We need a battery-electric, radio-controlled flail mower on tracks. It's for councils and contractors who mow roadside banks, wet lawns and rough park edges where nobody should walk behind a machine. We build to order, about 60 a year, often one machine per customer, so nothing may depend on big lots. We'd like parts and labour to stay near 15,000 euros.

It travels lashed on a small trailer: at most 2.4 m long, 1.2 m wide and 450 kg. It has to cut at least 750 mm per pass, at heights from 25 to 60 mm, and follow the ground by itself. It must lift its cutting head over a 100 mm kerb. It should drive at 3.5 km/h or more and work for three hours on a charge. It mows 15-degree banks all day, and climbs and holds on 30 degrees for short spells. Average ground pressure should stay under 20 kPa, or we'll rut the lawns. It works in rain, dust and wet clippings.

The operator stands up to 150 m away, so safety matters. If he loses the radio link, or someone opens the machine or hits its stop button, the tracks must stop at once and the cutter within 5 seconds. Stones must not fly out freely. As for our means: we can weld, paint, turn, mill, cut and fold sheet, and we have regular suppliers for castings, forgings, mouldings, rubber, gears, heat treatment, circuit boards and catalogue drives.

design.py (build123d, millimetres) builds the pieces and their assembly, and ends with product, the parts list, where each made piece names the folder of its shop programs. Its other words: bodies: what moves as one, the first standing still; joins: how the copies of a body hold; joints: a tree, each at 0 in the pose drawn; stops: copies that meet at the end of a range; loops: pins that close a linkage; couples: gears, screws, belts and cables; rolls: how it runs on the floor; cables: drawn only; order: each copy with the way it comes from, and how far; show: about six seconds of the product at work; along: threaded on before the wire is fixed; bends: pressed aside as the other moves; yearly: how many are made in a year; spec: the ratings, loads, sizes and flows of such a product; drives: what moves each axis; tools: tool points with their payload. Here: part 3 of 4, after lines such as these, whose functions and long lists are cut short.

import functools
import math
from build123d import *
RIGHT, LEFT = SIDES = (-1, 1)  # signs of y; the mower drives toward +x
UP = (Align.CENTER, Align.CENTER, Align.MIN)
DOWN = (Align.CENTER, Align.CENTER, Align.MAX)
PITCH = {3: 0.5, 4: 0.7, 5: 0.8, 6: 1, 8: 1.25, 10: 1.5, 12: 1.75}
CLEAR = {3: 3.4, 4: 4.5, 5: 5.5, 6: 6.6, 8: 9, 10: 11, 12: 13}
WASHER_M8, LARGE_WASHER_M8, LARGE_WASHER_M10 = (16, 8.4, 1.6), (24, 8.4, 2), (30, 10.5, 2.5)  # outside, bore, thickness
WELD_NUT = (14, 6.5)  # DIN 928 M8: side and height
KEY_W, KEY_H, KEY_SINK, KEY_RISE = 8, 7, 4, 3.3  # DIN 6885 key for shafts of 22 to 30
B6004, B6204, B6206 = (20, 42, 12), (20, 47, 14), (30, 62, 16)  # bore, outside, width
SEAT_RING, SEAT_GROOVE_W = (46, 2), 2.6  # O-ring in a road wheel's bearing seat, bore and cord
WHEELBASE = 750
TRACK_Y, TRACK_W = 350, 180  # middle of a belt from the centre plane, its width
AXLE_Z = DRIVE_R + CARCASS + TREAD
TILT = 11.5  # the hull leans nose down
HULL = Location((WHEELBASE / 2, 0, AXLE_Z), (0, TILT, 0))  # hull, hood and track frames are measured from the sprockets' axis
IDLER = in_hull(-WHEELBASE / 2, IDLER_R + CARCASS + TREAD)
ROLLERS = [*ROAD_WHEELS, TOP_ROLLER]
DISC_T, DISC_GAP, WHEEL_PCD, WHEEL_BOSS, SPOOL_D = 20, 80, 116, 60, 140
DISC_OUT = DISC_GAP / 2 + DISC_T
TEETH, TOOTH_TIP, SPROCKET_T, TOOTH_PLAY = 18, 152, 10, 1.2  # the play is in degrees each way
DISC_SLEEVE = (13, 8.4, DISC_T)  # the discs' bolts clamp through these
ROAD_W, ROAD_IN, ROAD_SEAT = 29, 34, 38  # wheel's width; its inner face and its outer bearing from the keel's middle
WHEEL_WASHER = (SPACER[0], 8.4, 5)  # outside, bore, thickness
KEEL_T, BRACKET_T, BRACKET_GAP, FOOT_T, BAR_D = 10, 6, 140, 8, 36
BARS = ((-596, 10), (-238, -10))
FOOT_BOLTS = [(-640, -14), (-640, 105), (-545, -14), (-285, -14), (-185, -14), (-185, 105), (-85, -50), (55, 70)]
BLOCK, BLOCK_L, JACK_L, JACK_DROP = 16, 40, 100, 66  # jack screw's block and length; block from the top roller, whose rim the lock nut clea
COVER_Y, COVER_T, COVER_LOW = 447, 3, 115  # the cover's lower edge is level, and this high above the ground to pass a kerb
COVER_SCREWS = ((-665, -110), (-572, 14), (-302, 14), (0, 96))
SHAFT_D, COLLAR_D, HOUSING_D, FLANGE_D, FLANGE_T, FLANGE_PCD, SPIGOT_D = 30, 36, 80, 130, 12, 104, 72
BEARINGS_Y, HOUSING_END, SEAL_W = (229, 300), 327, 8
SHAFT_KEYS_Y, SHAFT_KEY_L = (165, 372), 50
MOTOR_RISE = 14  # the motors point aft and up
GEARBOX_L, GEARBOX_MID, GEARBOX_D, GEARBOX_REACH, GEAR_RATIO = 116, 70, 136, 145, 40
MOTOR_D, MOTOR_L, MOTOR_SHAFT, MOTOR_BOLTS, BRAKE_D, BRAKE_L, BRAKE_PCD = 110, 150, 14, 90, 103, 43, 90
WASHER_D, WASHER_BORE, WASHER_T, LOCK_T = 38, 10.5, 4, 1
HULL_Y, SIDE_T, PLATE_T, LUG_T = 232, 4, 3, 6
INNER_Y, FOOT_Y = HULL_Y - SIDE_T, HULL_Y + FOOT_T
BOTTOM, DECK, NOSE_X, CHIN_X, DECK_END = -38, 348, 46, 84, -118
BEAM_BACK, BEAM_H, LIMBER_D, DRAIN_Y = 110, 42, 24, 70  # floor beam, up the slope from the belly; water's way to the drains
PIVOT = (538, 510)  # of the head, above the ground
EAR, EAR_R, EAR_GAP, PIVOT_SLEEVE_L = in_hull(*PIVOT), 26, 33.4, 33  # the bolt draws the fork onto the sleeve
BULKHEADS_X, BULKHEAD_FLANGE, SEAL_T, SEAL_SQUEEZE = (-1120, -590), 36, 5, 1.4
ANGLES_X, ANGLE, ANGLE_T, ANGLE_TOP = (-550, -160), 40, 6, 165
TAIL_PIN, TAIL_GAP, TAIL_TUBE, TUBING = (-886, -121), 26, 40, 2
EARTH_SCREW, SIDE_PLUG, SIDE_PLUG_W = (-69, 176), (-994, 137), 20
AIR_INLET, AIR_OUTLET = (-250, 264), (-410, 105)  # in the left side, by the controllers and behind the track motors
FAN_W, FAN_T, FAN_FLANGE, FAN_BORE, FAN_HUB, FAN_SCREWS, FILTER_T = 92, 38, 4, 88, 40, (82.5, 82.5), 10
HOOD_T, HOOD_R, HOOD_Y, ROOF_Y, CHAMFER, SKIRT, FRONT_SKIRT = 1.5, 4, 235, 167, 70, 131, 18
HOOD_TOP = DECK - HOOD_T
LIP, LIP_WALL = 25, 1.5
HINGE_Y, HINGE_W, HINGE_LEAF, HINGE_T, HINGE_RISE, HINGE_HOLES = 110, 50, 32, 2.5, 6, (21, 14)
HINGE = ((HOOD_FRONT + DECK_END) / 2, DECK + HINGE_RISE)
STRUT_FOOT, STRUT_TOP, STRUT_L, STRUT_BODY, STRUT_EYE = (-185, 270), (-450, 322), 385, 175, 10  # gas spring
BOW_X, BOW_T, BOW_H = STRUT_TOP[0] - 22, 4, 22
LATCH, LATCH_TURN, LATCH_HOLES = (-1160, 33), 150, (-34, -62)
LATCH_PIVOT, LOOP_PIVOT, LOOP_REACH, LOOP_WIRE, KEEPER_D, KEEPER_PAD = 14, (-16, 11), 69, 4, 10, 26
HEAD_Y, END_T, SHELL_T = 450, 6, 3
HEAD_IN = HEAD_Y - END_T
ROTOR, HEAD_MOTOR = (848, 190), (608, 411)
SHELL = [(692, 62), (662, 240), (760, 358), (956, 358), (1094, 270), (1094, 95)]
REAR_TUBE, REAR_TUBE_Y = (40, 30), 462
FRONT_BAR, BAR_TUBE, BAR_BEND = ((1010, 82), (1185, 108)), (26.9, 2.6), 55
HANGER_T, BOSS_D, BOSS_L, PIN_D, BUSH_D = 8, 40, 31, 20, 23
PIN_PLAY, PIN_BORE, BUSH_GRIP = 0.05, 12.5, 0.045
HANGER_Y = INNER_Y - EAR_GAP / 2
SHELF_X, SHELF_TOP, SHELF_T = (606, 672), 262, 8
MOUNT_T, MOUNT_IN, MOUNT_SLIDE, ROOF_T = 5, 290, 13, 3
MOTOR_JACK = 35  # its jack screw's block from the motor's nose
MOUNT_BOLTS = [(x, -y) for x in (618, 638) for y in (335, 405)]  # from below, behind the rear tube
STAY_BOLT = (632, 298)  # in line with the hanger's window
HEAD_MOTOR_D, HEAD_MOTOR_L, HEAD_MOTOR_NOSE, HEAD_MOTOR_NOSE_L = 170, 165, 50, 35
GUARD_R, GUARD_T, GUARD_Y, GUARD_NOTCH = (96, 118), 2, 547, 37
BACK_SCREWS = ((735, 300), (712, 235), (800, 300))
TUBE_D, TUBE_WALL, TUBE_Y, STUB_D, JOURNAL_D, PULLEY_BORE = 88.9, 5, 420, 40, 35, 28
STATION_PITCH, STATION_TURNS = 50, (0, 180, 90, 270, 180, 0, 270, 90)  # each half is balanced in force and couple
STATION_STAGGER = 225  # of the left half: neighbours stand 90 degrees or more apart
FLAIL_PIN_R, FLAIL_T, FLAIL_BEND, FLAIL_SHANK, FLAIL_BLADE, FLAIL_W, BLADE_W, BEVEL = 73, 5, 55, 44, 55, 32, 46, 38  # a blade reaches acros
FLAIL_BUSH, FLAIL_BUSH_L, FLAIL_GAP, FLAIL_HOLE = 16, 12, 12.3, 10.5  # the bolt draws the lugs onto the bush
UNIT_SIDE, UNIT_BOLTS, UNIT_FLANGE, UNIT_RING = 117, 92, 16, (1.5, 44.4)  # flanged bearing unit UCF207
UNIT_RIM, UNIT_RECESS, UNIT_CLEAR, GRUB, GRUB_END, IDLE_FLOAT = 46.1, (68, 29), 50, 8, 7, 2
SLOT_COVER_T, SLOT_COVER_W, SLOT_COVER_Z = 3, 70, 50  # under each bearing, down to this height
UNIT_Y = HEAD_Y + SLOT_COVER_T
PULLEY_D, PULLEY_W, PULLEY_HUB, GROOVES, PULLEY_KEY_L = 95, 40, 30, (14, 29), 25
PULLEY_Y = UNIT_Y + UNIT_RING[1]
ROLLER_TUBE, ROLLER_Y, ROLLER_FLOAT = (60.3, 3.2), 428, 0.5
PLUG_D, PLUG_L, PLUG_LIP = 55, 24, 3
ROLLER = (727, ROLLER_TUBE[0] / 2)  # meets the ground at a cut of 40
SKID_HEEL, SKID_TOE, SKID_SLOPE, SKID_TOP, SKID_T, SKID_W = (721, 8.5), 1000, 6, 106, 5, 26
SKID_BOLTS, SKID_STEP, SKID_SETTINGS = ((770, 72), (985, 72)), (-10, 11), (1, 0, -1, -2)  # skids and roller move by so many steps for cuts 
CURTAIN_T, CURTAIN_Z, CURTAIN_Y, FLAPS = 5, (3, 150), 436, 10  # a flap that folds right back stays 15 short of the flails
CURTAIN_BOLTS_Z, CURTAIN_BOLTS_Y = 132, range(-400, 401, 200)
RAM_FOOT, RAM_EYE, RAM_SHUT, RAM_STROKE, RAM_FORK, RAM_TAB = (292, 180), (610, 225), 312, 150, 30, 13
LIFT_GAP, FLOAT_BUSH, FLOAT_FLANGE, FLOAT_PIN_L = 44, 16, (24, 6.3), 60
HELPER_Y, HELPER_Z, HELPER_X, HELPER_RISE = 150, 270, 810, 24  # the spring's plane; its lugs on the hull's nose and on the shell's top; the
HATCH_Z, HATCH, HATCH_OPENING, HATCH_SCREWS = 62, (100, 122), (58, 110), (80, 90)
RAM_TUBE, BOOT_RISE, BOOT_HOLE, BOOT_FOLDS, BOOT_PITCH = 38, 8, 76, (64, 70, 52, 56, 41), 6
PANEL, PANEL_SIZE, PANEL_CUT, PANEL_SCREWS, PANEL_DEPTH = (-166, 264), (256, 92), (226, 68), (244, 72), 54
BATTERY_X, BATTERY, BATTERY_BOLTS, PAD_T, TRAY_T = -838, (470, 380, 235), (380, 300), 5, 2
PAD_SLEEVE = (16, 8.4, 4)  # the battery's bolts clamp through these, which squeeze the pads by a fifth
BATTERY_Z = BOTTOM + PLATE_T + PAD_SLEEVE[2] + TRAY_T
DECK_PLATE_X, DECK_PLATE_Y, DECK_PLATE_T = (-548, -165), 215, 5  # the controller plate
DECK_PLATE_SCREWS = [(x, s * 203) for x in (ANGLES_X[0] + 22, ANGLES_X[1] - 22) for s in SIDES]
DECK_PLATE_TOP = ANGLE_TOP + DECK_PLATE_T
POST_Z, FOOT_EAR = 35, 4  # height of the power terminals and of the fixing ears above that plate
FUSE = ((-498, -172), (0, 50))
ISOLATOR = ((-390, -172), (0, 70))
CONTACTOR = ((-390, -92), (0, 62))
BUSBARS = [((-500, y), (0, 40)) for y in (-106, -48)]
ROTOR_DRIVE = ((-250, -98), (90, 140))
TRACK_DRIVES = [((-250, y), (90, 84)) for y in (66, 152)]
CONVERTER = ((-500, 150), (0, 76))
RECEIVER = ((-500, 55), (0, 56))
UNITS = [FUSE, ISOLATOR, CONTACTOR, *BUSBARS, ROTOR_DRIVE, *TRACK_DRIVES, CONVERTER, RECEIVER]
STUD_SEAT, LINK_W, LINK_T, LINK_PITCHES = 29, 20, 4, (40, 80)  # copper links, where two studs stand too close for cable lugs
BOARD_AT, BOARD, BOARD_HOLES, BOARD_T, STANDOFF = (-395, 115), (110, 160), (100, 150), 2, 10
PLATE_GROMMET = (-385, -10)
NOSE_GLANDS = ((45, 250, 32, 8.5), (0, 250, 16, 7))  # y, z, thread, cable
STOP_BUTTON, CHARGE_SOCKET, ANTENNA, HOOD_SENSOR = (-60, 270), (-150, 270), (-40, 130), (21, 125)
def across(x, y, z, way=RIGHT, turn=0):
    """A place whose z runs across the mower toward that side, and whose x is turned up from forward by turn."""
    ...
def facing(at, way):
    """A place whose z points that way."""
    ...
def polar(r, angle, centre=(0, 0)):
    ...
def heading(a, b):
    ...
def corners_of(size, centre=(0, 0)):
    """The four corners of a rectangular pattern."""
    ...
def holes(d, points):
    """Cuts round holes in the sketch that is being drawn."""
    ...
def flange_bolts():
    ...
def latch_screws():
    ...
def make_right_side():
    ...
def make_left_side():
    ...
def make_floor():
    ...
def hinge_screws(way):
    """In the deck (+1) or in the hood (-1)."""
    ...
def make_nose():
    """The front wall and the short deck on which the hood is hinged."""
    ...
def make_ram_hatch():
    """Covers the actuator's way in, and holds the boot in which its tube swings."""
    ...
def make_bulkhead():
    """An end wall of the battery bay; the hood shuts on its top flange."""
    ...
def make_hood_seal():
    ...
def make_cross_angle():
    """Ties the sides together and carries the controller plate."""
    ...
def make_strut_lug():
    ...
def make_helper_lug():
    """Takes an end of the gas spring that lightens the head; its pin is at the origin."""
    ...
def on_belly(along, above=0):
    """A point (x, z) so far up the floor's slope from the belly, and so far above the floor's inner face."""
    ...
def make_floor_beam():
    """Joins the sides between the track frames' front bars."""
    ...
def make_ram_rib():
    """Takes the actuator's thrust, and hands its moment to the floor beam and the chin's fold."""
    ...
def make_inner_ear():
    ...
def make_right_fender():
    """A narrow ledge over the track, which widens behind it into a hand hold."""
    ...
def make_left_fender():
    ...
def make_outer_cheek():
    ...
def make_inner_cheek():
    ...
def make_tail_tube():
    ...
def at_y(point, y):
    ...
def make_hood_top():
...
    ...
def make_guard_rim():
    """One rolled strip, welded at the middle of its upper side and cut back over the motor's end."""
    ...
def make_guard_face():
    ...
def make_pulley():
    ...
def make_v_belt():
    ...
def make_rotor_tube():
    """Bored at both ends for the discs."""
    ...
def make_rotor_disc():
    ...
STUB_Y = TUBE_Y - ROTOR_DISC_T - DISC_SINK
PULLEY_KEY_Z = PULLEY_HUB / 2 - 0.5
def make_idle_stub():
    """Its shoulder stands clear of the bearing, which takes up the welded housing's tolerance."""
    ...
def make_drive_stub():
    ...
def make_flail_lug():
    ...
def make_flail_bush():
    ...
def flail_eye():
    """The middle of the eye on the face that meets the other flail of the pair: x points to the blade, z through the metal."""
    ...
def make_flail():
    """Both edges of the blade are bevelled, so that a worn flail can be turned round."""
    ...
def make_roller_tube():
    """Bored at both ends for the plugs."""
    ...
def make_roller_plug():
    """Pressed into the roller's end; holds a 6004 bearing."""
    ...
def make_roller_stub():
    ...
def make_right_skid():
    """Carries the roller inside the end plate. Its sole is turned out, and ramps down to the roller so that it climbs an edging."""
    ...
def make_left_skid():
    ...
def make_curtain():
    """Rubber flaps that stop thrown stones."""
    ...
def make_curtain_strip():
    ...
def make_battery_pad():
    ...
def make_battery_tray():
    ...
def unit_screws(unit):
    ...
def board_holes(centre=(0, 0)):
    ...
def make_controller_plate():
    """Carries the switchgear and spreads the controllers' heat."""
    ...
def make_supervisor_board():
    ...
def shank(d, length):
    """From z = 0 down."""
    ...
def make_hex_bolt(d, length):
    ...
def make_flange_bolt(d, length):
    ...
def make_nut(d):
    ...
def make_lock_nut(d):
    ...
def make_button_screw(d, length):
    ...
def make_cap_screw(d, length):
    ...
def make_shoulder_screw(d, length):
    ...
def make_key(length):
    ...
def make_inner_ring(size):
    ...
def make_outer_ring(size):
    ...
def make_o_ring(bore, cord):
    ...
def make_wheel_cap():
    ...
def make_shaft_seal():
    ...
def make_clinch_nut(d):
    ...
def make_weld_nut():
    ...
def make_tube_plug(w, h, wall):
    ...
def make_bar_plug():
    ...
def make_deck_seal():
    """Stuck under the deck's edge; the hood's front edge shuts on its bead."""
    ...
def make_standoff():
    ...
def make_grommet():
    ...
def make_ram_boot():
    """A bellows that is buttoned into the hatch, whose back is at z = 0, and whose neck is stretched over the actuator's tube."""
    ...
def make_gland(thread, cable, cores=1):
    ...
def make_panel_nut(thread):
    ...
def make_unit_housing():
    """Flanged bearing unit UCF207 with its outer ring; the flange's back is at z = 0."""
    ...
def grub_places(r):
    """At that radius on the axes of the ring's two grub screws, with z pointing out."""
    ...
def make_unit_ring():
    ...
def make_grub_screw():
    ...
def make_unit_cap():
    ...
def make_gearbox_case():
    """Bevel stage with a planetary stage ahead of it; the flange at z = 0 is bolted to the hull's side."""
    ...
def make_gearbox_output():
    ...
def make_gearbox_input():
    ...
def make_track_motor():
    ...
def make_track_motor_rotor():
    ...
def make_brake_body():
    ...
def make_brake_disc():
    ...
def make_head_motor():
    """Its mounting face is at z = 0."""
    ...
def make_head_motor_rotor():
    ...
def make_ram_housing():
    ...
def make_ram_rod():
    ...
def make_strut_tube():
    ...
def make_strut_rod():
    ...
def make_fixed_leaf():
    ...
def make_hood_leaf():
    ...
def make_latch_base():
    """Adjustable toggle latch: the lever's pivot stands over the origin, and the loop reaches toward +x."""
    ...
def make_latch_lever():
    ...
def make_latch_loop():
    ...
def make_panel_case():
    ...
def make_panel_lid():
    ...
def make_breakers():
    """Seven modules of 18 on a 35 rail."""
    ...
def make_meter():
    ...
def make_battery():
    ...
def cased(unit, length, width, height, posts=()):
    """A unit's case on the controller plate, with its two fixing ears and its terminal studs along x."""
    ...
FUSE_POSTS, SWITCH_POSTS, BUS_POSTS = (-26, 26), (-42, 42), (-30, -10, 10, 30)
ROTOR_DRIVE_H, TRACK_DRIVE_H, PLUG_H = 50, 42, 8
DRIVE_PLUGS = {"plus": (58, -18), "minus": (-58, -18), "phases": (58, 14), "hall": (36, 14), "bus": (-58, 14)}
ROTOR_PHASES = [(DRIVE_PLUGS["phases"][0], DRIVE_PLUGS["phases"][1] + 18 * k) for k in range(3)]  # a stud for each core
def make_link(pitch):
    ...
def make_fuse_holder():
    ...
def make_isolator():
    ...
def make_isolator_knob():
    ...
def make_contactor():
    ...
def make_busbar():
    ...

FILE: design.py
def motor_controller(unit, width, height, studs=()):
    with BuildPart() as controller:
        add(cased(unit, 150, width, height))
        with Locations((-10, 0, height)):
            with GridLocations(0, 8, 1, int(width / 8) - 1):
                Box(64, 5, 24, mode=Mode.SUBTRACT)  # cooling fins
        with Locations(*[(*p, height) for p in (*DRIVE_PLUGS.values(), *studs)]):
            Cylinder(8, PLUG_H, align=UP)
    return controller.part


def make_rotor_controller():
    return motor_controller(ROTOR_DRIVE, 124, ROTOR_DRIVE_H, ROTOR_PHASES[1:])


def make_track_controller():
    return motor_controller(TRACK_DRIVES[0], 68, TRACK_DRIVE_H)


def make_converter():
    with BuildPart() as converter:
        add(cased(CONVERTER, 74, 60, 32))
        with Locations((0, -8, 32)):
            with GridLocations(8, 0, 8, 1):
                Box(4, 36, 14, mode=Mode.SUBTRACT)
        with Locations(*[(x, 20, 32) for x in (-22, 0, 22)]):
            Cylinder(5, PLUG_H, align=UP)
    return converter.part


def make_receiver():
    with BuildPart() as receiver:
        add(cased(RECEIVER, 60, 40, 20))
        with Locations((-18, 0, 20), (18, 0, 20)):
            Cylinder(5, PLUG_H, align=UP)
    return receiver.part


def make_fan_frame():
    """Lies on the hull's side at z = 0, and blows toward +z through its finger guard."""
    with BuildPart() as frame:
        with BuildSketch(Plane.XY, Plane.XY.offset(FAN_T - FAN_FLANGE)):
            RectangleRounded(FAN_W, FAN_W, 4)
            holes(CLEAR[4], corners_of(FAN_SCREWS))
        extrude(amount=FAN_FLANGE)
        Cylinder(FAN_W / 2 - 0.2, FAN_T, align=UP)
        Cylinder(FAN_BORE / 2, FAN_T, align=UP, mode=Mode.SUBTRACT)
        with BuildSketch(Plane.XY.offset(FAN_T)):
            for r in (37, 29):
                Circle(r)
                Circle(r - 2, mode=Mode.SUBTRACT)
            Circle(FAN_HUB / 2)
            with PolarLocations(0, 2, angular_range=180):
                Rectangle(FAN_BORE + 1, 4)
        extrude(amount=-3)
        with Locations((0, 0, FAN_T)):
            Cylinder(2, FAN_T - 10, align=DOWN)
    return frame.part


def make_fan_rotor():
    height = FAN_T - 4.2
    with BuildPart() as rotor:
        with Locations(*[Rot(0, 0, 360 / 7 * k) * Pos(FAN_HUB / 2 + 10, 0, 1 + height / 2) * Rot(55, 0, 0) for k in range(7)]):
            Box(30, 34, 1.5)
        with Locations((0, 0, 1)):
            Cylinder(FAN_BORE / 2 - 1, height, align=UP, mode=Mode.INTERSECT)
            Cylinder(FAN_HUB / 2, height, align=UP)
        with Locations((0, 0, FAN_T)):
            Hole(2.05, FAN_T - 9.9)
    return rotor.part


def make_air_filter():
    with BuildPart() as cover:
        with BuildSketch():
            RectangleRounded(FAN_W + 4, FAN_W + 4, 5)
            holes(CLEAR[4], corners_of(FAN_SCREWS))
            with GridLocations(0, 6, 1, 12):
                Rectangle(FAN_BORE - 18, 4, mode=Mode.SUBTRACT)
        extrude(amount=FILTER_T)
        Cylinder(FAN_BORE / 2, FILTER_T - 3, align=UP, mode=Mode.SUBTRACT)
    return cover.part


def panel_part(head, height, thread, depth):
    """A round head on the panel at z = 0, on a threaded body behind it."""
    with BuildPart() as part:
        Cylinder(head / 2, height, align=UP)
        fillet(part.edges().sort_by(Axis.Z)[-1], 0.4 * height)
        add(shank(thread, depth))
    return part.part


def make_stop_head():
    with BuildPart() as head:
        Cylinder(9, 12, align=UP)
        with Locations((0, 0, 9)):
            Cylinder(20, 17, align=UP)
        fillet(head.edges().sort_by(Axis.Z)[-1], 9)
    return head.part


# ================================================================ Places; of each pair the right one comes first
def hull_way(x, y, z):
    return tuple(Vector(x, y, z).rotate(Axis.Y, TILT))


def on_hull(x, y, z):
    return tuple((HULL * Pos(x, y, z)).position)


def flat_in_hull(y):
    """For a plate that is drawn in the hull's side view, with its middle at y."""
    return HULL * across(0, y, 0)


def both_sides(points, y, inward=False, frame=HULL, turn=0):
    """Places at the side view's points, y out from the centre plane, with z pointing outward or inward."""
    return [frame * across(x, s * y, z, -s if inward else s, turn) for s in SIDES for x, z in points]


def both_faces(points, y, inward=False, turn=0):
    """The same, y out from the middle of each belt: its outer face first, then its inner one."""
    return [HULL * across(x, s * TRACK_Y + f * s * y, z, (-f if inward else f) * s, turn) for s in SIDES for x, z in points for f in (1, -1)]


def on_axle(y, inward=False):
    return both_sides([(WHEELBASE / 2, AXLE_Z)], y, inward, Location())


def sprocket_bolts(y, inward=False):
    return [at * Pos(*p) for at in on_axle(y, inward) for p in wheel_bolts()]


def on_head(points, y, inward=False):
    return both_sides(points, y, inward, Location())


def on_plate(point, rise=0):
    return HULL * Pos(*point, DECK_PLATE_TOP + rise)


def aimed(start, toward):
    """At a point of the side view, with z toward another and y across the mower."""
    turn = heading(start, toward)
    return Location(Plane(at_y(start, 0), x_dir=at_y(polar(1, turn - 90), 0), z_dir=at_y(polar(1, turn), 0)))


FLIP = Rot(180, 0, 0)
GEARBOXES = both_sides([(0, 0)], INNER_Y, turn=180 - MOTOR_RISE)
MOTORS = [at * Location(Plane((GEARBOX_REACH, 0, -GEARBOX_MID), x_dir=(0, 0, -1), z_dir=(1, 0, 0))) for at in GEARBOXES]
LATCHES = both_sides([LATCH], HULL_Y, turn=LATCH_TURN)
KEEPERS = [at * Pos(LOOP_REACH - (LOOP_WIRE + KEEPER_D) / 2, 0, HOOD_Y + HOOD_T - HULL_Y) for at in LATCHES]
JACKS = [HULL * Pos(0, s * TRACK_Y, 0) * aimed(on_slot(-JACK_DROP), on_slot(-JACK_L)) for s in SIDES]  # z points away from the screw's tip
JACK_REACHES = [*[JACK_DROP - B6204[0] / 2 for _ in SIDES], MOTOR_JACK]
JACKS.append(Pos(0, -HEAD_Y - BLOCK_L / 2, 0) * aimed(on_belt_line(HEAD_MOTOR_NOSE / 2 + MOTOR_JACK), ROTOR) * Rot(0, 0, 90))
GUARD = across(HEAD_MOTOR[0], -HEAD_Y, HEAD_MOTOR[1], RIGHT, BELT_TURN)
MOTOR_AT = GUARD * Pos(0, 0, -MOUNT_T)
PULLEYS = [across(x, -PULLEY_Y, z, RIGHT, BELT_TURN) for x, z in (HEAD_MOTOR, ROTOR)]
SHAFT_ENDS = [*on_axle(SHAFT_Y[1] + 1), *on_axle(SHAFT_Y[0] - 1, True), *[at * Pos(0, 0, PULLEY_HUB) for at in PULLEYS]]
UNIT_RINGS = on_head([ROTOR], UNIT_Y + UNIT_RING[0])
GRUBS = [at * place for at in UNIT_RINGS for place in grub_places(JOURNAL_D / 2 + GRUB)]
STATION_COUNT = 2 * len(STATION_TURNS)
STATIONS = [across(ROTOR[0], (k - (STATION_COUNT - 1) / 2) * STATION_PITCH, ROTOR[1], RIGHT, STATION_TURNS[k % len(STATION_TURNS)] + STATION_STAGGER * (k // len(STATION_TURNS)))
            for k in range(STATION_COUNT)]
FLAIL_PINS = [at * Pos(FLAIL_PIN_R, 0, 0) for at in STATIONS]
PANEL_AT = HULL * across(PANEL[0], -HULL_Y, PANEL[1])
HINGES = [HULL * Pos(HINGE[0], s * HINGE_Y, HINGE[1]) for s in SIDES]
HATCH_AT = HULL * Location(Plane.YZ.offset(CHIN_X)) * Pos(0, HATCH_Z)
CURTAIN_AT = Location(Plane.YZ.offset(SHELL[-1][0]))
SEAT_TOP = HOOD_TOP - SEAL_T + SEAL_SQUEEZE
SENSOR_AT = HULL * Pos(BULKHEADS_X[1] + HOOD_SENSOR[0], HOOD_SENSOR[1], SEAT_TOP)
STOP_AT, SOCKET_AT = (HULL * across(x, HULL_Y, z, LEFT) for x, z in (STOP_BUTTON, CHARGE_SOCKET))
ANTENNA_AT = HULL * Pos(*ANTENNA, DECK)
GLANDS = [HULL * facing((NOSE_X, y, z), (1, 0, 0)) for y, z, _, _ in NOSE_GLANDS]
LIP_AT = HULL * Location(hood_back_plane()) * Pos(0, LIP / 2 - 3, HOOD_T + LIP / 2) * Rot(0, 90, 0)
REAR_TUBE_AT = across(*at_y(SHELL[0], 0), RIGHT, heading(SHELL[0], SHELL[1]) - 90) * Pos(-REAR_TUBE[0] / 2, REAR_TUBE[1] / 2)
BAR_AT = Pos(at_y(FRONT_BAR[0], 0)) * Rot(0, -heading(*FRONT_BAR), 0)
WHEEL_BEARINGS = both_faces(ROLLERS, ROAD_SEAT) + both_faces([IDLER], DISC_OUT - B6204[2]) + both_faces(ROLLERS, ROAD_HUB_Y)
ROAD_OUT = ROAD_SEAT + B6204[2]
BRACKET_Y = BRACKET_GAP / 2 + BRACKET_T / 2
IDLER_TURN = TILT - 30
LUG_Y = (STRUT_EYE + LUG_T) / 2
_helper = (HULL * Pos(NOSE_X + HELPER_RISE, 0, HELPER_Z)).position
HELPER_FOOT, HELPER_TOP = (_helper.X, _helper.Z), (HELPER_X, SHELL[2][1] + HELPER_RISE)
HELPER_LUGS = [across(*at_y(pin, HELPER_Y + LUG_Y), RIGHT, turn) for pin, turn in ((HELPER_FOOT, -90 - TILT), (HELPER_TOP, 0))]
STRUTS = [(HULL, STRUT_FOOT, STRUT_TOP), (Pos(0, HELPER_Y, 0), HELPER_TOP, HELPER_FOOT)]  # the hood's and the head's, each with its rod at the lower end
VENTS = [HULL * across(x, HULL_Y, z, LEFT) for x, z in (AIR_INLET, AIR_OUTLET)]
FAN_AT = VENTS[0] * FLIP * Pos(0, 0, SIDE_T)
DISC_BOLTS = [at * Pos(*p) for at in both_faces([IDLER], DISC_OUT, turn=IDLER_TURN) for p in wheel_bolts()]
STUDS = [(x + post, y) for ((x, y), _), posts in zip((FUSE, ISOLATOR, CONTACTOR, *BUSBARS), (FUSE_POSTS, SWITCH_POSTS, SWITCH_POSTS, BUS_POSTS, BUS_POSTS)) for post in posts]
LINKED = [(STUDS[a], STUDS[b]) for a, b in ((1, 2), (4, 9), (3, 5))]  # fuse to isolator, contactor to plus busbar, isolator to contactor
LINKS = [on_plate(((a[0] + b[0]) / 2, (a[1] + b[1]) / 2), STUD_SEAT) * Rot(0, 0, heading(a, b)) for a, b in LINKED]


def copies(piece, places):
    return [at * piece for at in places]


if __name__ == "__main__":
    assembly = Compound(children=[
        # Hull
        HULL * make_floor(),  # Floor-1
        flat_in_hull(SIDE_T / 2 - HULL_Y) * make_right_side(),  # Right side-1
        flat_in_hull(HULL_Y - SIDE_T / 2) * make_left_side(),  # Left side-1
        HULL * make_nose(),  # Nose-1
        *copies(make_bulkhead(), [HULL * Pos(x, 0, 0) for x in BULKHEADS_X]),  # Bulkhead
        *copies(make_cross_angle(), [HULL * Pos(x, 0, ANGLE_TOP) * Rot(180, 0, turn) for x, turn in zip(ANGLES_X, (0, 180))]),  # Cross angle
        flat_in_hull(LUG_Y) * make_strut_lug(),  # Strut lug-1
        *copies(make_helper_lug(), HELPER_LUGS),  # Helper lug
        flat_in_hull(0) * make_ram_rib(),  # Ram rib-1
        HULL * aimed(on_belly(BEAM_BACK), on_belly(BEAM_BACK + 1)) * Rot(0, 0, -90) * make_floor_beam(),  # Floor beam-1
        *copies(make_inner_ear(), [flat_in_hull(s * (INNER_Y - EAR_GAP - LUG_T / 2)) for s in SIDES]),  # Inner ear
        HULL * make_right_fender(),  # Right fender-1
        HULL * make_left_fender(),  # Left fender-1
        *copies(make_outer_cheek(), [flat_in_hull(s * (HULL_Y - LUG_T / 2)) for s in SIDES]),  # Outer cheek
        *copies(make_inner_cheek(), [flat_in_hull(s * (HULL_Y - 1.5 * LUG_T - TAIL_GAP)) for s in SIDES]),  # Inner cheek
        HULL * across(TAIL_PIN[0] + 2, 0, BOTTOM - TAIL_TUBE / 2) * make_tail_tube(),  # Tail tube-1
        *copies(ring(20, 13, TAIL_GAP), both_sides([TAIL_PIN], HULL_Y - LUG_T - TAIL_GAP)),  # Tail sleeve
        *copies(make_hex_bolt(12, 55), both_sides([TAIL_PIN], HULL_Y)),  # Tail bolt
        *copies(make_lock_nut(12), both_sides([TAIL_PIN], HULL_Y - 2 * LUG_T - TAIL_GAP, True)),  # Tail nut
        *copies(make_hood_seal(), [HULL * Pos(x + HOOD_SENSOR[0], 0, SEAT_TOP) for x in BULKHEADS_X]),  # Hood seal
        HULL * make_deck_seal(),  # Deck seal-1
        *copies(make_tube_plug(SIDE_PLUG_W + 2 * TUBING, SIDE_PLUG_W + 2 * TUBING, TUBING), both_sides([SIDE_PLUG], HULL_Y)),  # Side plug
        HATCH_AT * make_ram_hatch(),  # Ram hatch-1
        HATCH_AT * Pos(0, BOOT_RISE) * make_ram_boot(),  # Ram boot-1
        *copies(make_clinch_nut(5), [HATCH_AT * Pos(*p, -PLATE_T) * FLIP for p in corners_of(HATCH_SCREWS)]),  # Hatch nut
        *copies(make_button_screw(5, 10), [HATCH_AT * Pos(*p, PLATE_T) for p in corners_of(HATCH_SCREWS)]),  # Hatch screw
        # Hood
        HULL * make_hood_top(),  # Hood top-1
        HULL * make_hood_tail(),  # Hood tail-1
        HULL * Location(hood_back_plane()) * make_hood_back(),  # Hood back-1
        HULL * make_right_hood_cheek(),  # Right hood cheek-1
        HULL * make_left_hood_cheek(),  # Left hood cheek-1
        LIP_AT * make_hood_lip(),  # Hood lip-1
        *copies(make_tube_plug(LIP, LIP, LIP_WALL), [LIP_AT * end * Pos(0, 0, HOOD_Y) for end in (Location(), FLIP)]),  # Lip plug
        flat_in_hull(LUG_Y) * make_hood_rib(),  # Hood rib-1
        HULL * Location(Plane.YZ.offset(BOW_X)) * Pos(0, HOOD_TOP) * make_hood_bow(),  # Hood bow-1
        *copies(make_latch_keeper(), KEEPERS),  # Latch keeper
        *copies(make_keeper_pad(), KEEPERS),  # Keeper pad
        *copies(make_fixed_leaf(), HINGES),  # Fixed leaf
        *copies(make_hood_leaf(), HINGES),  # Hood leaf
        *copies(make_button_screw(5, 12), [HULL * Pos(*p, DECK + HINGE_T) for way in (1, -1) for p in hinge_screws(way)]),  # Hinge screw
        *copies(make_clinch_nut(5), [HULL * Pos(*p, DECK - PLATE_T) * FLIP for p in hinge_screws(1)]),  # Deck nut
        *copies(make_lock_nut(5), [HULL * Pos(*p, HOOD_TOP) * FLIP for p in hinge_screws(-1)]),  # Hinge nut
        *copies(make_strut_tube(), [at * aimed(top, foot) for at, foot, top in STRUTS]),  # Strut tube
        *copies(make_strut_rod(), [at * aimed(foot, top) for at, foot, top in STRUTS]),  # Strut rod
        *copies(make_shoulder_screw(8, STRUT_EYE), [at * across(x, -STRUT_EYE / 2, z) for at, *ends in STRUTS for x, z in ends]),  # Strut pin
        *copies(make_latch_base(), LATCHES),  # Latch base
        *copies(make_latch_lever(), LATCHES),  # Latch lever
        *copies(make_latch_loop(), LATCHES),  # Latch loop
        *copies(make_button_screw(5, 16), both_sides(latch_screws(), HULL_Y + 2)),  # Latch screw
        *copies(make_lock_nut(5), both_sides(latch_screws(), INNER_Y, True)),  # Latch nut
        # Track frames
        *copies(make_frame_foot(), [flat_in_hull(s * (HULL_Y + FOOT_T / 2)) for s in SIDES]),  # Frame foot
        *copies(make_frame_bar(), both_sides(BARS, FOOT_Y)),  # Frame bar
        *copies(make_inner_bracket(), [flat_in_hull(s * (TRACK_Y - BRACKET_Y)) for s in SIDES]),  # Inner bracket
        *copies(make_keel(), [flat_in_hull(s * TRACK_Y) for s in SIDES]),  # Keel
        *copies(make_outer_bracket(), [flat_in_hull(s * (TRACK_Y + BRACKET_Y)) for s in SIDES]),  # Outer bracket
        *copies(make_hex_bolt(10, 16), both_sides(FOOT_BOLTS, INNER_Y, True)),  # Foot bolt
        *copies(make_hex_bolt(12, 25), both_sides(BARS, TRACK_Y + BRACKET_GAP / 2 + BRACKET_T)),  # Bracket bolt
        *copies(make_jack_block(), JACKS),  # Jack block
        *copies(make_hex_bolt(8, JACK_L), [at * Pos(0, 0, JACK_L - reach) for at, reach in zip(JACKS, JACK_REACHES)]),  # Jack screw
        *copies(make_nut(8), [at * Pos(0, 0, BLOCK / 2) for at in JACKS]),  # Jack nut
        *copies(make_track_cover(), [flat_in_hull(s * (COVER_Y + COVER_T / 2)) for s in SIDES]),  # Track cover
        *copies(ring(14, 6.6, COVER_Y - TRACK_Y - BRACKET_GAP / 2 - BRACKET_T), both_sides(COVER_SCREWS, COVER_Y, True)),  # Cover sleeve
        *copies(make_button_screw(6, 30), both_sides(COVER_SCREWS, COVER_Y + COVER_T)),  # Cover screw
        *copies(make_track(), [flat_in_hull(s * TRACK_Y) for s in SIDES]),  # Track
        # Road wheels and top rollers
        *copies(make_wheel_axle(), both_sides(ROLLERS, TRACK_Y - ROAD_OUT + 0.5)),  # Wheel axle
        *copies(make_wheel_spacer(), both_faces(ROLLERS, KEEL_T / 2) + both_faces(ROLLERS, ROAD_SEAT - ROAD_SPACER_L)),  # Wheel spacer
        *copies(make_road_wheel(), both_faces(ROLLERS, ROAD_HUB_Y)),  # Road wheel
        *copies(make_o_ring(*SEAT_RING), [at for y in SEAT_RINGS_Y for at in both_faces(ROLLERS, y)]),  # Seat ring
        *copies(make_inner_ring(B6204), WHEEL_BEARINGS),  # Wheel inner ring
        *copies(make_outer_ring(B6204), WHEEL_BEARINGS),  # Wheel outer ring
        *copies(make_wheel_washer(), both_faces(ROLLERS, ROAD_OUT)),  # Wheel washer
        *copies(make_hex_bolt(8, 16), both_faces(ROLLERS, ROAD_OUT + WHEEL_WASHER[2])),  # Wheel bolt
        *copies(make_wheel_cap(), both_faces(ROLLERS, ROAD_IN + ROAD_W - 9)),  # Wheel cap
        # Idlers
        *copies(make_idler_axle(), both_sides([IDLER], TRACK_Y - BRACKET_GAP / 2 + 0.2)),  # Idler axle
        *copies(make_idler_hub(), both_sides([IDLER], TRACK_Y - DISC_OUT, turn=IDLER_TURN)),  # Idler hub
        *copies(make_idler_disc(), both_faces([IDLER], DISC_GAP / 2, turn=IDLER_TURN)),  # Idler disc
        *copies(ring(*DISC_SLEEVE, 0), [*[at * FLIP for at in DISC_BOLTS], *sprocket_bolts(TRACK_Y + DISC_GAP / 2), *sprocket_bolts(TRACK_Y - DISC_OUT)]),  # Disc sleeve
        *copies(make_flange_bolt(8, 30), DISC_BOLTS),  # Disc bolt
        *copies(make_idler_spacer(), both_faces([IDLER], DISC_OUT)),  # Idler spacer
        *copies(ring(*LARGE_WASHER_M10, 0), both_faces([IDLER], BRACKET_GAP / 2 + BRACKET_T)),  # Idler washer
        *copies(make_flange_bolt(10, 25), both_faces([IDLER], BRACKET_GAP / 2 + BRACKET_T + LARGE_WASHER_M10[2])),  # Idler bolt
        # Track drives
        *copies(make_bearing_housing(), [at * Pos(0, 0, BEARINGS_Y[0] - INNER_Y) for at in GEARBOXES]),  # Bearing housing
        *copies(make_hex_bolt(10, 35), both_sides(flange_bolts(), FOOT_Y + FLANGE_T)),  # Housing bolt
        *copies(make_drive_shaft(), on_axle(SHAFT_Y[0])),  # Drive shaft
        *copies(make_inner_ring(B6206), [on_axle(y)[k] for k in (0, 1) for y in BEARINGS_Y]),  # Drive inner ring
        *copies(make_outer_ring(B6206), [on_axle(y)[k] for k in (0, 1) for y in BEARINGS_Y]),  # Drive outer ring
        *copies(make_shaft_seal(), on_axle(HOUSING_END - SEAL_W - 0.5)),  # Shaft seal
        *copies(make_key(SHAFT_KEY_L), [on_axle(y)[k] * Pos(SHAFT_D / 2 - KEY_SINK, 0) for k in (0, 1) for y in SHAFT_KEYS_Y]),  # Shaft key
        *copies(make_drive_hub(), on_axle(HUB_Y)),  # Drive hub
        *copies(make_sprocket(), on_axle(TRACK_Y)),  # Sprocket
        *copies(make_drive_spacer(), on_axle(TRACK_Y + SPROCKET_T / 2)),  # Drive spacer
        *copies(make_inner_spacer(), on_axle(TRACK_Y - SPROCKET_T / 2, True)),  # Inner spacer
        *copies(make_outer_drive_disc(), on_axle(TRACK_Y + DISC_GAP / 2)),  # Outer drive disc
        *copies(make_inner_drive_disc(), on_axle(TRACK_Y - DISC_OUT)),  # Inner drive disc
        *copies(ring(*WASHER_M8, 0), sprocket_bolts(TRACK_Y + DISC_OUT)),  # Sprocket washer
        *copies(make_hex_bolt(8, 140), sprocket_bolts(TRACK_Y + DISC_OUT + WASHER_M8[2])),  # Sprocket bolt
        *copies(ring(*LARGE_WASHER_M8, 0), sprocket_bolts(TRACK_Y - DISC_OUT, True)),  # Disc washer
        *copies(make_lock_nut(8), sprocket_bolts(TRACK_Y - DISC_OUT - LARGE_WASHER_M8[2], True)),  # Sprocket nut
        *copies(make_end_washer(), SHAFT_ENDS),  # End washer
        *copies(ring(16, WASHER_BORE, LOCK_T, 0), [at * Pos(0, 0, WASHER_T) for at in SHAFT_ENDS]),  # End lock washer
        *copies(make_hex_bolt(10, 25), [at * Pos(0, 0, WASHER_T + LOCK_T) for at in SHAFT_ENDS]),  # End bolt
        *copies(make_gearbox_case(), GEARBOXES),  # Gearbox case
        *copies(make_gearbox_output(), on_axle(INNER_Y)),  # Gearbox output
        *copies(make_gearbox_input(), [at * Pos(0, 0, 40 - GEARBOX_REACH) for at in MOTORS]),  # Gearbox input
        *copies(make_track_motor(), MOTORS),  # Track motor
        *copies(make_track_motor_rotor(), [at * Pos(0, 0, -28) for at in MOTORS]),  # Track motor rotor
        *copies(make_cap_screw(6, 20), [at * Pos(*p, 10) for at in MOTORS for p in corners_of((MOTOR_BOLTS, MOTOR_BOLTS))]),  # Motor screw
        *copies(make_brake_body(), [at * Pos(0, 0, MOTOR_L) for at in MOTORS]),  # Brake body
        *copies(make_brake_disc(), [at * Pos(0, 0, MOTOR_L + 0.1) for at in MOTORS]),  # Brake disc
        *copies(make_cap_screw(5, 55), [at * Pos(*polar(BRAKE_PCD / 2, a), MOTOR_L + BRAKE_L) for at in MOTORS for a in (60, 180, 300)]),  # Brake screw
        # Head housing
        make_shell(),  # Shell-1
        across(0, END_T / 2 - HEAD_Y, 0) * make_right_end_plate(),  # Right end plate-1
        across(0, HEAD_Y - END_T / 2, 0) * make_left_end_plate(),  # Left end plate-1
        REAR_TUBE_AT * make_rear_tube(),  # Rear tube-1
        *copies(make_tube_plug(*REAR_TUBE, TUBING), [REAR_TUBE_AT * end * Pos(0, 0, REAR_TUBE_Y) for end in (Location(), FLIP)]),  # Rear tube plug
        BAR_AT * make_front_bar(),  # Front bar-1
        *copies(make_bar_plug(), [BAR_AT * facing((0, s * (HEAD_Y + BAR_TUBE[0] / 2), 0), (-1, 0, 0)) for s in SIDES]),  # Bar plug
        *copies(make_hanger(), [across(0, s * HANGER_Y, 0) for s in SIDES]),  # Hanger
        *copies(make_pivot_boss(), on_head([PIVOT], HANGER_Y - BOSS_L / 2)),  # Pivot boss
        *copies(ring(BUSH_D + BUSH_GRIP, PIN_D + 0.03, BOSS_L - 1, 0.3), on_head([PIVOT], HANGER_Y - BOSS_L / 2 + 0.5)),  # Pivot bush
        *copies(make_pivot_sleeve(), on_head([PIVOT], INNER_Y - PIVOT_SLEEVE_L)),  # Pivot sleeve
        *copies(make_hex_bolt(12, 60), on_head([PIVOT], HULL_Y)),  # Pivot bolt
        *copies(make_lock_nut(12), on_head([PIVOT], INNER_Y - EAR_GAP - LUG_T, True)),  # Pivot nut
        *copies(make_lift_lug(), [across(0, s * (LIFT_GAP + LUG_T) / 2, 0) for s in SIDES]),  # Lift lug

        Pos(0, 0, SHELF_TOP - SHELF_T) * make_motor_shelf(),  # Motor shelf-1
        across(0, SHELF_T - MOUNT_IN, 0) * make_motor_stay(),  # Motor stay-1
        make_right_skid(),  # Right skid-1
        make_left_skid(),  # Left skid-1
        *copies(make_hex_bolt(8, 25), on_head(SKID_BOLTS, HEAD_IN - SKID_T, True)),  # Skid bolt
        *copies(make_lock_nut(8), on_head(SKID_BOLTS, HEAD_Y)),  # Skid nut
        CURTAIN_AT * make_curtain(),  # Curtain-1
        CURTAIN_AT * Pos(0, CURTAIN_BOLTS_Z, CURTAIN_T) * make_curtain_strip(),  # Curtain strip-1
        *copies(make_hex_bolt(6, 20), [CURTAIN_AT * Pos(y, CURTAIN_BOLTS_Z, CURTAIN_T + PLATE_T) for y in CURTAIN_BOLTS_Y]),  # Curtain bolt
        *copies(make_lock_nut(6), [CURTAIN_AT * Pos(y, CURTAIN_BOLTS_Z, -SHELL_T) * FLIP for y in CURTAIN_BOLTS_Y]),  # Curtain nut
        aimed(RAM_FOOT, RAM_EYE) * make_ram_housing(),  # Ram housing-1
        aimed(RAM_EYE, RAM_FOOT) * make_ram_rod(),  # Ram rod-1
        across(*at_y(RAM_FOOT, -RAM_FORK / 2)) * make_shoulder_screw(10, RAM_FORK),  # Ram pin-1
        across(*at_y(RAM_EYE, -FLOAT_PIN_L / 2)) * make_shoulder_screw(10, FLOAT_PIN_L),  # Float pin-1
        *copies(make_float_bush(), on_head([RAM_EYE], FLOAT_BUSH_Y)),  # Float bush
        *copies(make_lock_nut(8), [across(*at_y(pin, length / 2), LEFT) for pin, length in ((RAM_FOOT, RAM_FORK), (RAM_EYE, FLOAT_PIN_L))]),  # Ram nut
        # Rotor and roller
        across(*at_y(ROTOR, TUBE_Y)) * make_rotor_tube(),  # Rotor tube-1
        *copies(make_rotor_disc(), on_head([ROTOR], STUB_Y)),  # Rotor disc
        across(*at_y(ROTOR, -STUB_Y), RIGHT, BELT_TURN) * make_drive_stub(),  # Drive stub-1
        across(*at_y(ROTOR, STUB_Y), LEFT) * make_idle_stub(),  # Idle stub-1
        *copies(make_flail_lug(), [at * Pos(0, 0, s * (FLAIL_GAP + LUG_T) / 2) for at in STATIONS for s in SIDES]),  # Flail lug
        *copies(make_flail_bush(), [at * Pos(0, 0, -FLAIL_BUSH_L / 2) for at in FLAIL_PINS]),  # Flail bush
        *copies(make_flail(), [at * Rot(turn, 0, 0) * Pos(0, 0, 0.3) * Location(flail_eye()).inverse() for at in FLAIL_PINS for turn in (0, 180)]),  # Flail
        *copies(make_hex_bolt(10, 40), [at * Pos(0, 0, FLAIL_GAP / 2 + LUG_T) for at in FLAIL_PINS]),  # Flail bolt
        *copies(make_lock_nut(10), [at * FLIP * Pos(0, 0, FLAIL_GAP / 2 + LUG_T) for at in FLAIL_PINS]),  # Flail nut
        *copies(make_slot_cover(), [across(*at_y(ROTOR, s * (HEAD_Y + SLOT_COVER_T / 2))) for s in SIDES]),  # Slot cover
        *copies(make_unit_housing(), on_head([ROTOR], UNIT_Y)),  # Rotor bearing housing
        *copies(make_unit_ring(), UNIT_RINGS),  # Rotor bearing ring
        *copies(make_grub_screw(), GRUBS),  # Grub screw
        across(*at_y(ROTOR, UNIT_Y + UNIT_RECESS[1]), LEFT) * make_unit_cap(),  # Bearing cap-1
        *copies(make_hex_bolt(12, 45), on_head(corners_of((UNIT_BOLTS, UNIT_BOLTS), ROTOR), HEAD_IN, True)),  # Bearing bolt
        *copies(make_lock_nut(12), on_head(corners_of((UNIT_BOLTS, UNIT_BOLTS), ROTOR), UNIT_Y + UNIT_FLANGE)),  # Bearing nut
        across(*at_y(ROLLER, ROLLER_Y)) * make_roller_tube(),  # Roller tube-1
        *copies(make_roller_plug(), on_head([ROLLER], ROLLER_Y - PLUG_L)),  # Roller plug
        *copies(make_inner_ring(B6004), on_head([ROLLER], ROLLER_Y + PLUG_LIP - B6004[2])),  # Roller inner ring
        *copies(make_outer_ring(B6004), on_head([ROLLER], ROLLER_Y + PLUG_LIP - B6004[2])),  # Roller outer ring
        *copies(make_roller_stub(), on_head([ROLLER], ROLLER_Y + PLUG_LIP - B6004[2] - 2)),  # Roller stub
        *copies(make_hex_bolt(10, 25), on_head([ROLLER], HEAD_IN)),  # Roller bolt
        # Rotor drive
        make_motor_bracket(),  # Motor bracket-1
        make_motor_web(),  # Motor web-1
        make_motor_roof(),  # Motor roof-1
        *copies(make_button_screw(6, 8), [across(x, -HEAD_Y - ROOF_T, z) for x, z in roof_screws()]),  # Roof screw
        *copies(make_weld_nut(), [Pos(*p, SHELF_TOP + MOUNT_T) for p in MOUNT_BOLTS]),  # Mount nut
        *copies(make_hex_bolt(8, 20), [Pos(*p, SHELF_TOP - SHELF_T) * FLIP for p in MOUNT_BOLTS]),  # Mount bolt
        across(*at_y(STAY_BOLT, SHELF_T - MOUNT_IN), LEFT) * make_hex_bolt(10, 30),  # Stay bolt-1
        across(*at_y(STAY_BOLT, -MOUNT_IN - MOUNT_T)) * make_lock_nut(10),  # Stay nut-1
        MOTOR_AT * make_head_motor(),  # Head motor-1
        MOTOR_AT * make_head_motor_rotor(),  # Head motor rotor-1
        *copies(make_flange_bolt(8, 20), [GUARD * Pos(*p) for p in motor_bolts()]),  # Head motor bolt
        *copies(make_key(PULLEY_KEY_L), [at * Pos(PULLEY_BORE / 2 - KEY_SINK, 0, PULLEY_KEY_Z) for at in PULLEYS]),  # Pulley key
        *copies(make_pulley(), PULLEYS),  # Pulley
        *copies(make_v_belt(), [PULLEYS[0] * Pos(0, 0, z) for z in GROOVES]),  # V-belt
        GUARD * make_guard_back(),  # Guard back-1
        GUARD * Pos(0, 0, GUARD_T) * make_guard_baffle(),  # Guard baffle-1
        GUARD * make_guard_rim(),  # Guard rim-1
        GUARD * Pos(0, 0, GUARD_DEPTH) * make_guard_face(),  # Guard face-1
        *copies(make_button_screw(6, 8), [across(x, -HEAD_Y - GUARD_T, z) for x, z in BACK_SCREWS]),  # Back screw
        *copies(make_clinch_nut(6), [GUARD * at * FLIP for at in guard_screws(-GUARD_T)]),  # Guard nut
        *copies(make_hex_bolt(6, 12), [GUARD * at for at in guard_screws(GUARD_T)]),  # Guard bolt
        # Electrics
        *copies(make_battery_pad(), [HULL * Pos(BATTERY_X, s * BATTERY_BOLTS[1] / 2, BOTTOM + PLATE_T) for s in SIDES]),  # Battery pad
        *copies(ring(*PAD_SLEEVE, 0), [HULL * Pos(*p, BOTTOM + PLATE_T) for p in corners_of(BATTERY_BOLTS, (BATTERY_X, 0))]),  # Pad sleeve
        HULL * Pos(BATTERY_X, 0, BATTERY_Z - TRAY_T) * make_battery_tray(),  # Battery tray-1
        HULL * Pos(BATTERY_X, 0, BATTERY_Z) * make_battery(),  # Battery-1
        *copies(make_flange_bolt(8, 20), [HULL * Pos(*p, BOTTOM) * FLIP for p in corners_of(BATTERY_BOLTS, (BATTERY_X, 0))]),  # Battery bolt
        HULL * Pos(0, 0, ANGLE_TOP) * make_controller_plate(),  # Controller plate-1
        *copies(make_button_screw(6, 12), [on_plate(p) for p in DECK_PLATE_SCREWS]),  # Plate screw
        on_plate(PLATE_GROMMET, -DECK_PLATE_T - 2) * make_grommet(),  # Grommet-1
        on_plate(FUSE[0]) * make_fuse_holder(),  # Main fuse-1
        on_plate(ISOLATOR[0]) * make_isolator(),  # Isolator-1
        on_plate(ISOLATOR[0], 48) * make_isolator_knob(),  # Isolator knob-1
        on_plate(CONTACTOR[0]) * make_contactor(),  # Contactor-1
        *copies(make_busbar(), [on_plate(at) for at, _ in BUSBARS]),  # Busbar
        *copies(make_link(LINK_PITCHES[0]), LINKS[:2]),  # Short link
        LINKS[2] * make_link(LINK_PITCHES[1]),  # Long link-1
        *copies(make_nut(8), [on_plate(p, STUD_SEAT + LINK_T * any(p in pair for pair in LINKED)) for p in STUDS]),  # Stud nut
        on_plate(ROTOR_DRIVE[0]) * make_rotor_controller(),  # Rotor controller-1
        *copies(make_track_controller(), [on_plate(at) for at, _ in TRACK_DRIVES]),  # Track controller
        on_plate(CONVERTER[0]) * make_converter(),  # Converter-1
        on_plate(RECEIVER[0]) * make_receiver(),  # Receiver-1
        *copies(make_button_screw(4, 10), [on_plate(p, FOOT_EAR) for unit in UNITS for p in unit_screws(unit)]),  # Unit screw
        *copies(make_standoff(), [on_plate(p) for p in board_holes(BOARD_AT)]),  # Standoff
        on_plate(BOARD_AT, STANDOFF) * make_supervisor_board(),  # Supervisor board-1
        *copies(make_button_screw(3, 6), [on_plate(p, STANDOFF + BOARD_T) for p in board_holes(BOARD_AT)]),  # Board screw
        PANEL_AT * make_panel_case(),  # Panel case-1
        PANEL_AT * Pos(0, 0, 7) * make_panel_lid(),  # Panel lid-1
        PANEL_AT * Pos(42, 0, 3 - PANEL_DEPTH) * make_breakers(),  # Panel breakers-1
        PANEL_AT * Pos(-66, 0, 3 - PANEL_DEPTH) * make_meter(),  # Panel meter-1
        *copies(make_button_screw(4, 12), [PANEL_AT * Pos(*p, 7) for p in corners_of(PANEL_SCREWS)]),  # Panel screw
        HULL * across(*at_y(EARTH_SCREW, -HULL_Y)) * make_button_screw(6, 16),  # Earth screw-1
        HULL * across(*at_y(EARTH_SCREW, -INNER_Y), LEFT) * make_lock_nut(6),  # Earth nut-1
        FAN_AT * make_fan_frame(),  # Fan frame-1
        FAN_AT * make_fan_rotor(),  # Fan rotor-1
        *copies(make_air_filter(), VENTS),  # Air filter
        *copies(make_button_screw(4, 25), [at * Pos(*p, FILTER_T) for at in VENTS for p in corners_of(FAN_SCREWS)]),  # Filter screw
        *copies(make_lock_nut(4), [at * FLIP * Pos(*p, SIDE_T + flange) for at, flange in zip(VENTS, (FAN_FLANGE, 0)) for p in corners_of(FAN_SCREWS)]),  # Filter nut
        STOP_AT * panel_part(29.5, 11, 22, 47),  # Stop button-1
        STOP_AT * Pos(0, 0, 11) * make_stop_head(),  # Stop button head-1
        STOP_AT * Pos(0, 0, -SIDE_T) * FLIP * make_panel_nut(22),  # Stop button nut-1
        SOCKET_AT * panel_part(44, 18, 32, 36),  # Charge socket-1
        SOCKET_AT * Pos(0, 0, -SIDE_T) * FLIP * make_panel_nut(32),  # Charge socket nut-1
        ANTENNA_AT * panel_part(48, 16, 12, 16),  # Antenna-1
        SENSOR_AT * panel_part(17, 2.5, 12, 40),  # Hood switch-1
        *copies(make_panel_nut(12), [at * Pos(0, 0, -PLATE_T) * FLIP for at in (ANTENNA_AT, SENSOR_AT)]),  # Panel nut
        GLANDS[0] * make_gland(*NOSE_GLANDS[0][2:], len(ROTOR_PHASES)),  # Power gland-1
        GLANDS[0] * Pos(0, 0, -PLATE_T) * FLIP * make_panel_nut(NOSE_GLANDS[0][2]),  # Power gland nut-1
        GLANDS[1] * make_gland(*NOSE_GLANDS[1][2:]),  # Signal gland-1
        GLANDS[1] * Pos(0, 0, -PLATE_T) * FLIP * make_panel_nut(NOSE_GLANDS[1][2]),  # Signal gland nut-1
    ])


# ================================================================ Product
GREEN, GREY, YELLOW = "#4ccf5e paint", "#9badbd paint", "#f8d41a paint"
S235, S355, C45, ALU, POM = "mild steel S235", "structural steel S355", "steel C45", "aluminium 6061-T6", "acetal (POM)"
SIDE_NAMES = ("right", "left")


def made(material, finish, *names, **more):
    return {name: {"folder": name.lower().replace(" ", "_"), "material": material, "finish": finish, **more} for name in names}


def standard(what, *names):
    return {name: {"bought": what, "finish": "zinc steel"} for name in names}


def unit(what, material, finish, grams, *threads, **more):
    return {"bought": what, "material": material, "finish": finish, "grams": grams, **({"threads": list(threads)} if threads else {}), **more}


def male(d, z0, z1, pitch=None):
    return {"male": True, "d": d, "pitch": pitch or PITCH[d], "from": [0, 0, z0], "to": [0, 0, z1]}


def female(d, start, end, pitch=None):
    return {"male": False, "d": d, "pitch": pitch or PITCH[d], "from": list(start), "to": list(end)}


def flange_bolt(d, length):
    return unit(f"flange bolt DIN 6921 M{d}x{length}, 8.8", "bolt steel 23MnB4", "zinc steel", round(d * d * (length + 2.4 * d) / 162), male(d, 0, -length))


def bearing(name, number, size, grams):
    what = f"ball bearing {number}-2RS, " + " x ".join(map(str, size))
    return {f"{name} {race} ring": unit(what, "bearing steel 100Cr6", "bright steel", round(grams * share)) for race, share in (("inner", 1 / 3), ("outer", 2 / 3))}


def studs(posts):
    return [{"male": True, "d": 8, "pitch": PITCH[8], "from": [x, 0, STUD_SEAT], "to": [x, 0, POST_Z + 6]} for x in posts]


def panel_nut(what, d, pitch=1.5):
    return unit(what, "PA6", "black plastic", 5, female(d, (0, 0, 0), (0, 0, 5), pitch))


GEARBOX = f"bevel planetary gearbox {GEAR_RATIO}:1, hollow shaft 30, 250 N m"
TRACK_MOTOR = "brushless motor 48 V 1 kW 3000 rpm, IP54, Hall sensors, thermistor"
ROTOR_MOTOR = "brushless motor 48 V 4 kW 3000 rpm, IP65, Hall sensors, thermistor"
BRAKE = "spring-applied holding brake, size 08, 12 N m, 24 V 25 W, bore 14, with dust ring and hand release"
RAM = f"electric linear actuator 24 V, 6000 N, 5 mm/s, stroke {RAM_STROKE}, IP66, end switches, potentiometer"
STRUT = f"gas strut 600 N with end stop, 8/18, {STRUT_L} between its eyes, 150 of stroke"
FAN = "sealed axial fan 92 x 92 x 38 with finger guard, 24 V 0.5 A, 180 m3/h, IP68"
BEARING_UNIT = "four-bolt flange bearing UCF207, 35 bore, on a 92 square"
HOOD_HINGE = "stainless butt hinge 50 x 64 x 2.5"
TOGGLE = "adjustable toggle latch with triangular loop, 1800 N"
BREAKER_PANEL = "breaker window IP67, 12 modules, with DC circuit breakers 100 A, 2 x 50 A, 16 A and charge meter"
MAIN_SWITCH = "battery isolator switch 60 V 275 A, 450 A for 5 min"
STOP = "mushroom stop switch for a 22 hole, latching, two NC contacts 24 V 3 A"

PIECES = {
    **made(S235, GREY, "Floor", "Right side", "Left side", "Nose", "Bulkhead", "Cross angle", "Strut lug", "Helper lug", "Ram rib", "Floor beam", "Inner ear", "Right fender", "Left fender",
           "Outer cheek", "Inner cheek", "Tail tube", "Ram hatch", "Jack block", "Shell", "Right end plate", "Left end plate", "Rear tube", "Front bar",
           "Motor shelf", "Motor stay", "Right skid", "Left skid", "Slot cover", "Curtain strip", "Roller tube", "Battery tray"),
    **made(S355, GREY, "Frame foot", "Frame bar", "Inner bracket", "Keel", "Outer bracket", "Hanger", "Pivot boss", "Lift lug", "Drive hub", "Sprocket"),
    **made("steel DC01", GREEN, "Hood top", "Hood tail", "Hood back", "Right hood cheek", "Left hood cheek"),
    **made(S235, GREEN, "Hood lip", "Hood rib", "Hood bow", "Latch keeper", "Keeper pad"),
    **made(S235, YELLOW, "Track cover", "Motor bracket", "Motor web", "Motor roof", "Guard rim", "Guard face"),
    **made(S235, "black paint", "Guard back", "Guard baffle"),
    **made(S355, "black paint", "Rotor tube", "Rotor disc", "Drive stub", "Idle stub", "Flail lug"),
    **made(C45, "zinc steel", "Wheel axle", "Wheel spacer", "Wheel washer", "Idler axle", "Idler spacer", "Drive shaft", "End washer", "Roller stub", "Float bush"),
    **made(C45, "blackened steel", "Pivot sleeve", "Flail bush"),
    **made("wear steel 450 HB", "blackened steel", "Flail"),
    **made(ALU, "black anodised aluminium", "Idler hub", "Drive spacer", "Inner spacer", "Bearing housing", "Pulley"),
    **made(ALU, "aluminium", "Controller plate"),
    **made(POM, "black plastic", "Road wheel", "Idler disc", "Outer drive disc", "Inner drive disc", "Roller plug"),
    **made("rubber EPDM", "black rubber", "Curtain", "Battery pad"),
    **made("foam", "black rubber", "Hood seal"),
    **made("FR4", "green", "Supervisor board"),
    **standard("ISO4017 M6x12", "Guard bolt"), **standard("ISO4017 M6x20", "Curtain bolt"),
    **standard("ISO4017 M8x16", "Wheel bolt"), **standard("ISO4017 M8x20", "Mount bolt"), **standard("ISO4017 M8x25", "Skid bolt"), **standard(f"ISO4017 M8x{JACK_L}", "Jack screw"),
    **standard("ISO4017 M8x140", "Sprocket bolt"), **standard("ISO7089 M8", "Sprocket washer"), **standard("ISO4026 M8x8", "Grub screw"),
    **standard("ISO4017 M10x16", "Foot bolt"), **standard("ISO4017 M10x25", "End bolt", "Roller bolt"), **standard("ISO4017 M10x30", "Stay bolt"),
    **standard("ISO4017 M10x35", "Housing bolt"), **standard("ISO4017 M10x40", "Flail bolt"),
    **standard("ISO4017 M12x25", "Bracket bolt"), **standard("ISO4017 M12x45", "Bearing bolt"), **standard("ISO4017 M12x55", "Tail bolt"), **standard("ISO4017 M12x60", "Pivot bolt"),
    **standard("ISO7380 M3x6", "Board screw"), **standard("ISO7380 M4x10", "Unit screw"), **standard("ISO7380 M4x12", "Panel screw"), **standard("ISO7380 M4x25", "Filter screw"),
    **standard("ISO7380 M5x16", "Latch screw"), **standard("ISO7380 M5x10", "Hatch screw"), **standard("ISO7380 M5x12", "Hinge screw"),
    **standard("ISO7380 M6x8", "Back screw", "Roof screw"), **standard("ISO7380 M6x12", "Plate screw"), **standard("ISO7380 M6x16", "Earth screw"), **standard("ISO7380 M6x30", "Cover screw"),
    **standard("ISO4762 M5x55", "Brake screw"), **standard("ISO4762 M6x20", "Motor screw"), **standard("ISO10511 M4", "Filter nut"),
    **standard("ISO7040 M5", "Hinge nut", "Latch nut"), **standard("ISO7040 M6", "Curtain nut", "Earth nut"), **standard("ISO7040 M8", "Sprocket nut", "Ram nut", "Skid nut"),
    **standard("ISO7040 M10", "Stay nut", "Flail nut"), **standard("ISO7040 M12", "Tail nut", "Pivot nut", "Bearing nut"),
    **standard("ISO4032 M8", "Jack nut", "Stud nut"), **standard("CLINCH M5", "Deck nut", "Hatch nut"), **standard("CLINCH M6", "Guard nut"),
    **bearing("Wheel", 6204, B6204, 106), **bearing("Drive", 6206, B6206, 200), **bearing("Roller", 6004, B6004, 69),
    "Rotor bearing housing": unit(BEARING_UNIT, "cast iron", "dark grey paint", 1280),
    "Rotor bearing ring": unit(BEARING_UNIT, "bearing steel 100Cr6", "bright steel", 216,
                               *[female(GRUB, a.position, b.position) for a, b in zip(grub_places(UNIT_RIM / 2), grub_places(JOURNAL_D / 2))]),
    "Bearing cap": unit("push-in end cap for a UCF207 flange bearing", "PP", "black plastic", 18),
    "Disc bolt": flange_bolt(8, 30), "Idler bolt": flange_bolt(10, 25), "Head motor bolt": flange_bolt(8, 20), "Battery bolt": flange_bolt(8, 20),
    "Strut pin": unit("shoulder screw ISO 7379 8 x 10, M6", "alloy steel 42CrMo4", "blackened steel", 11, male(6, -STRUT_EYE, -STRUT_EYE - 11)),
    "Ram pin": unit("shoulder screw ISO 7379 10 x 30, M8", "alloy steel 42CrMo4", "blackened steel", 32, male(8, -RAM_FORK, -RAM_FORK - 13)),
    "Float pin": unit(f"shoulder screw ISO 7379 10 x {FLOAT_PIN_L}, M8", "alloy steel 42CrMo4", "blackened steel", 50, male(8, -FLOAT_PIN_L, -FLOAT_PIN_L - 13)),
    "Mount nut": unit("square weld nut DIN 928 M8", "steel", YELLOW, 8, female(8, (0, 0, 0), (0, 0, WELD_NUT[1]))),
    "Disc sleeve": unit("spacer sleeve 8.4 x 13 x 20", "steel", "zinc steel", 12),
    "Tail sleeve": unit("spacer sleeve 13 x 20 x 26", "steel", "zinc steel", 37),
    "Cover sleeve": unit("spacer sleeve 6.6 x 14 x 21", "steel", "zinc steel", 20),
    "Pad sleeve": unit("spacer sleeve 8.4 x 16 x 4", "steel", "zinc steel", 5),
    "Lip plug": unit("ribbed end plug for 25 x 25 tube", "LDPE", "black plastic", 4),
    "Rear tube plug": unit("ribbed end plug for 40 x 30 tube", "LDPE", "black plastic", 6),
    "Side plug": unit("ribbed blanking plug for a 20 x 20 hole", "LDPE", "black plastic", 3),
    "Ram boot": unit("rubber bellows grommet for a 76 hole and a 38 tube", "rubber", "black rubber", 35, flexible=True),
    "Bar plug": unit("ribbed end plug for 26.9 round tube", "LDPE", "black plastic", 3),
    "Deck seal": unit("self-adhesive EPDM sealing profile 27 x 5.5, cut to 454", "rubber", "black rubber", 45),
    "End lock washer": unit("serrated safety lock washer M10, 10.5 x 16 x 1", "spring steel", "blackened steel", 1),
    "Disc washer": unit("large washer ISO 7093 M8", "steel", "zinc steel", 6),
    "Idler washer": unit("large washer ISO 7093 M10", "steel", "zinc steel", 12),
    "Seat ring": {"bought": "ORING 46x2", "finish": "black rubber"},
    "Wheel cap": unit("push-in bearing cap for a 47 bore", "HDPE", "black plastic", 6),
    "Shaft seal": unit("rotary shaft seal 45 x 62 x 8, type A, nbr", "rubber", "black rubber", 25),
    "Shaft key": unit("round-ended key 8 x 7 x 50, DIN 6885", C45, "bright steel", 21),
    "Pulley key": unit(f"round-ended key 8 x 7 x {PULLEY_KEY_L}, DIN 6885", C45, "bright steel", 10),
    "Pivot bush": unit("wrapped bronze bush 20 x 23 x 30, with grease pockets", "phosphor bronze", "bronze", 26),
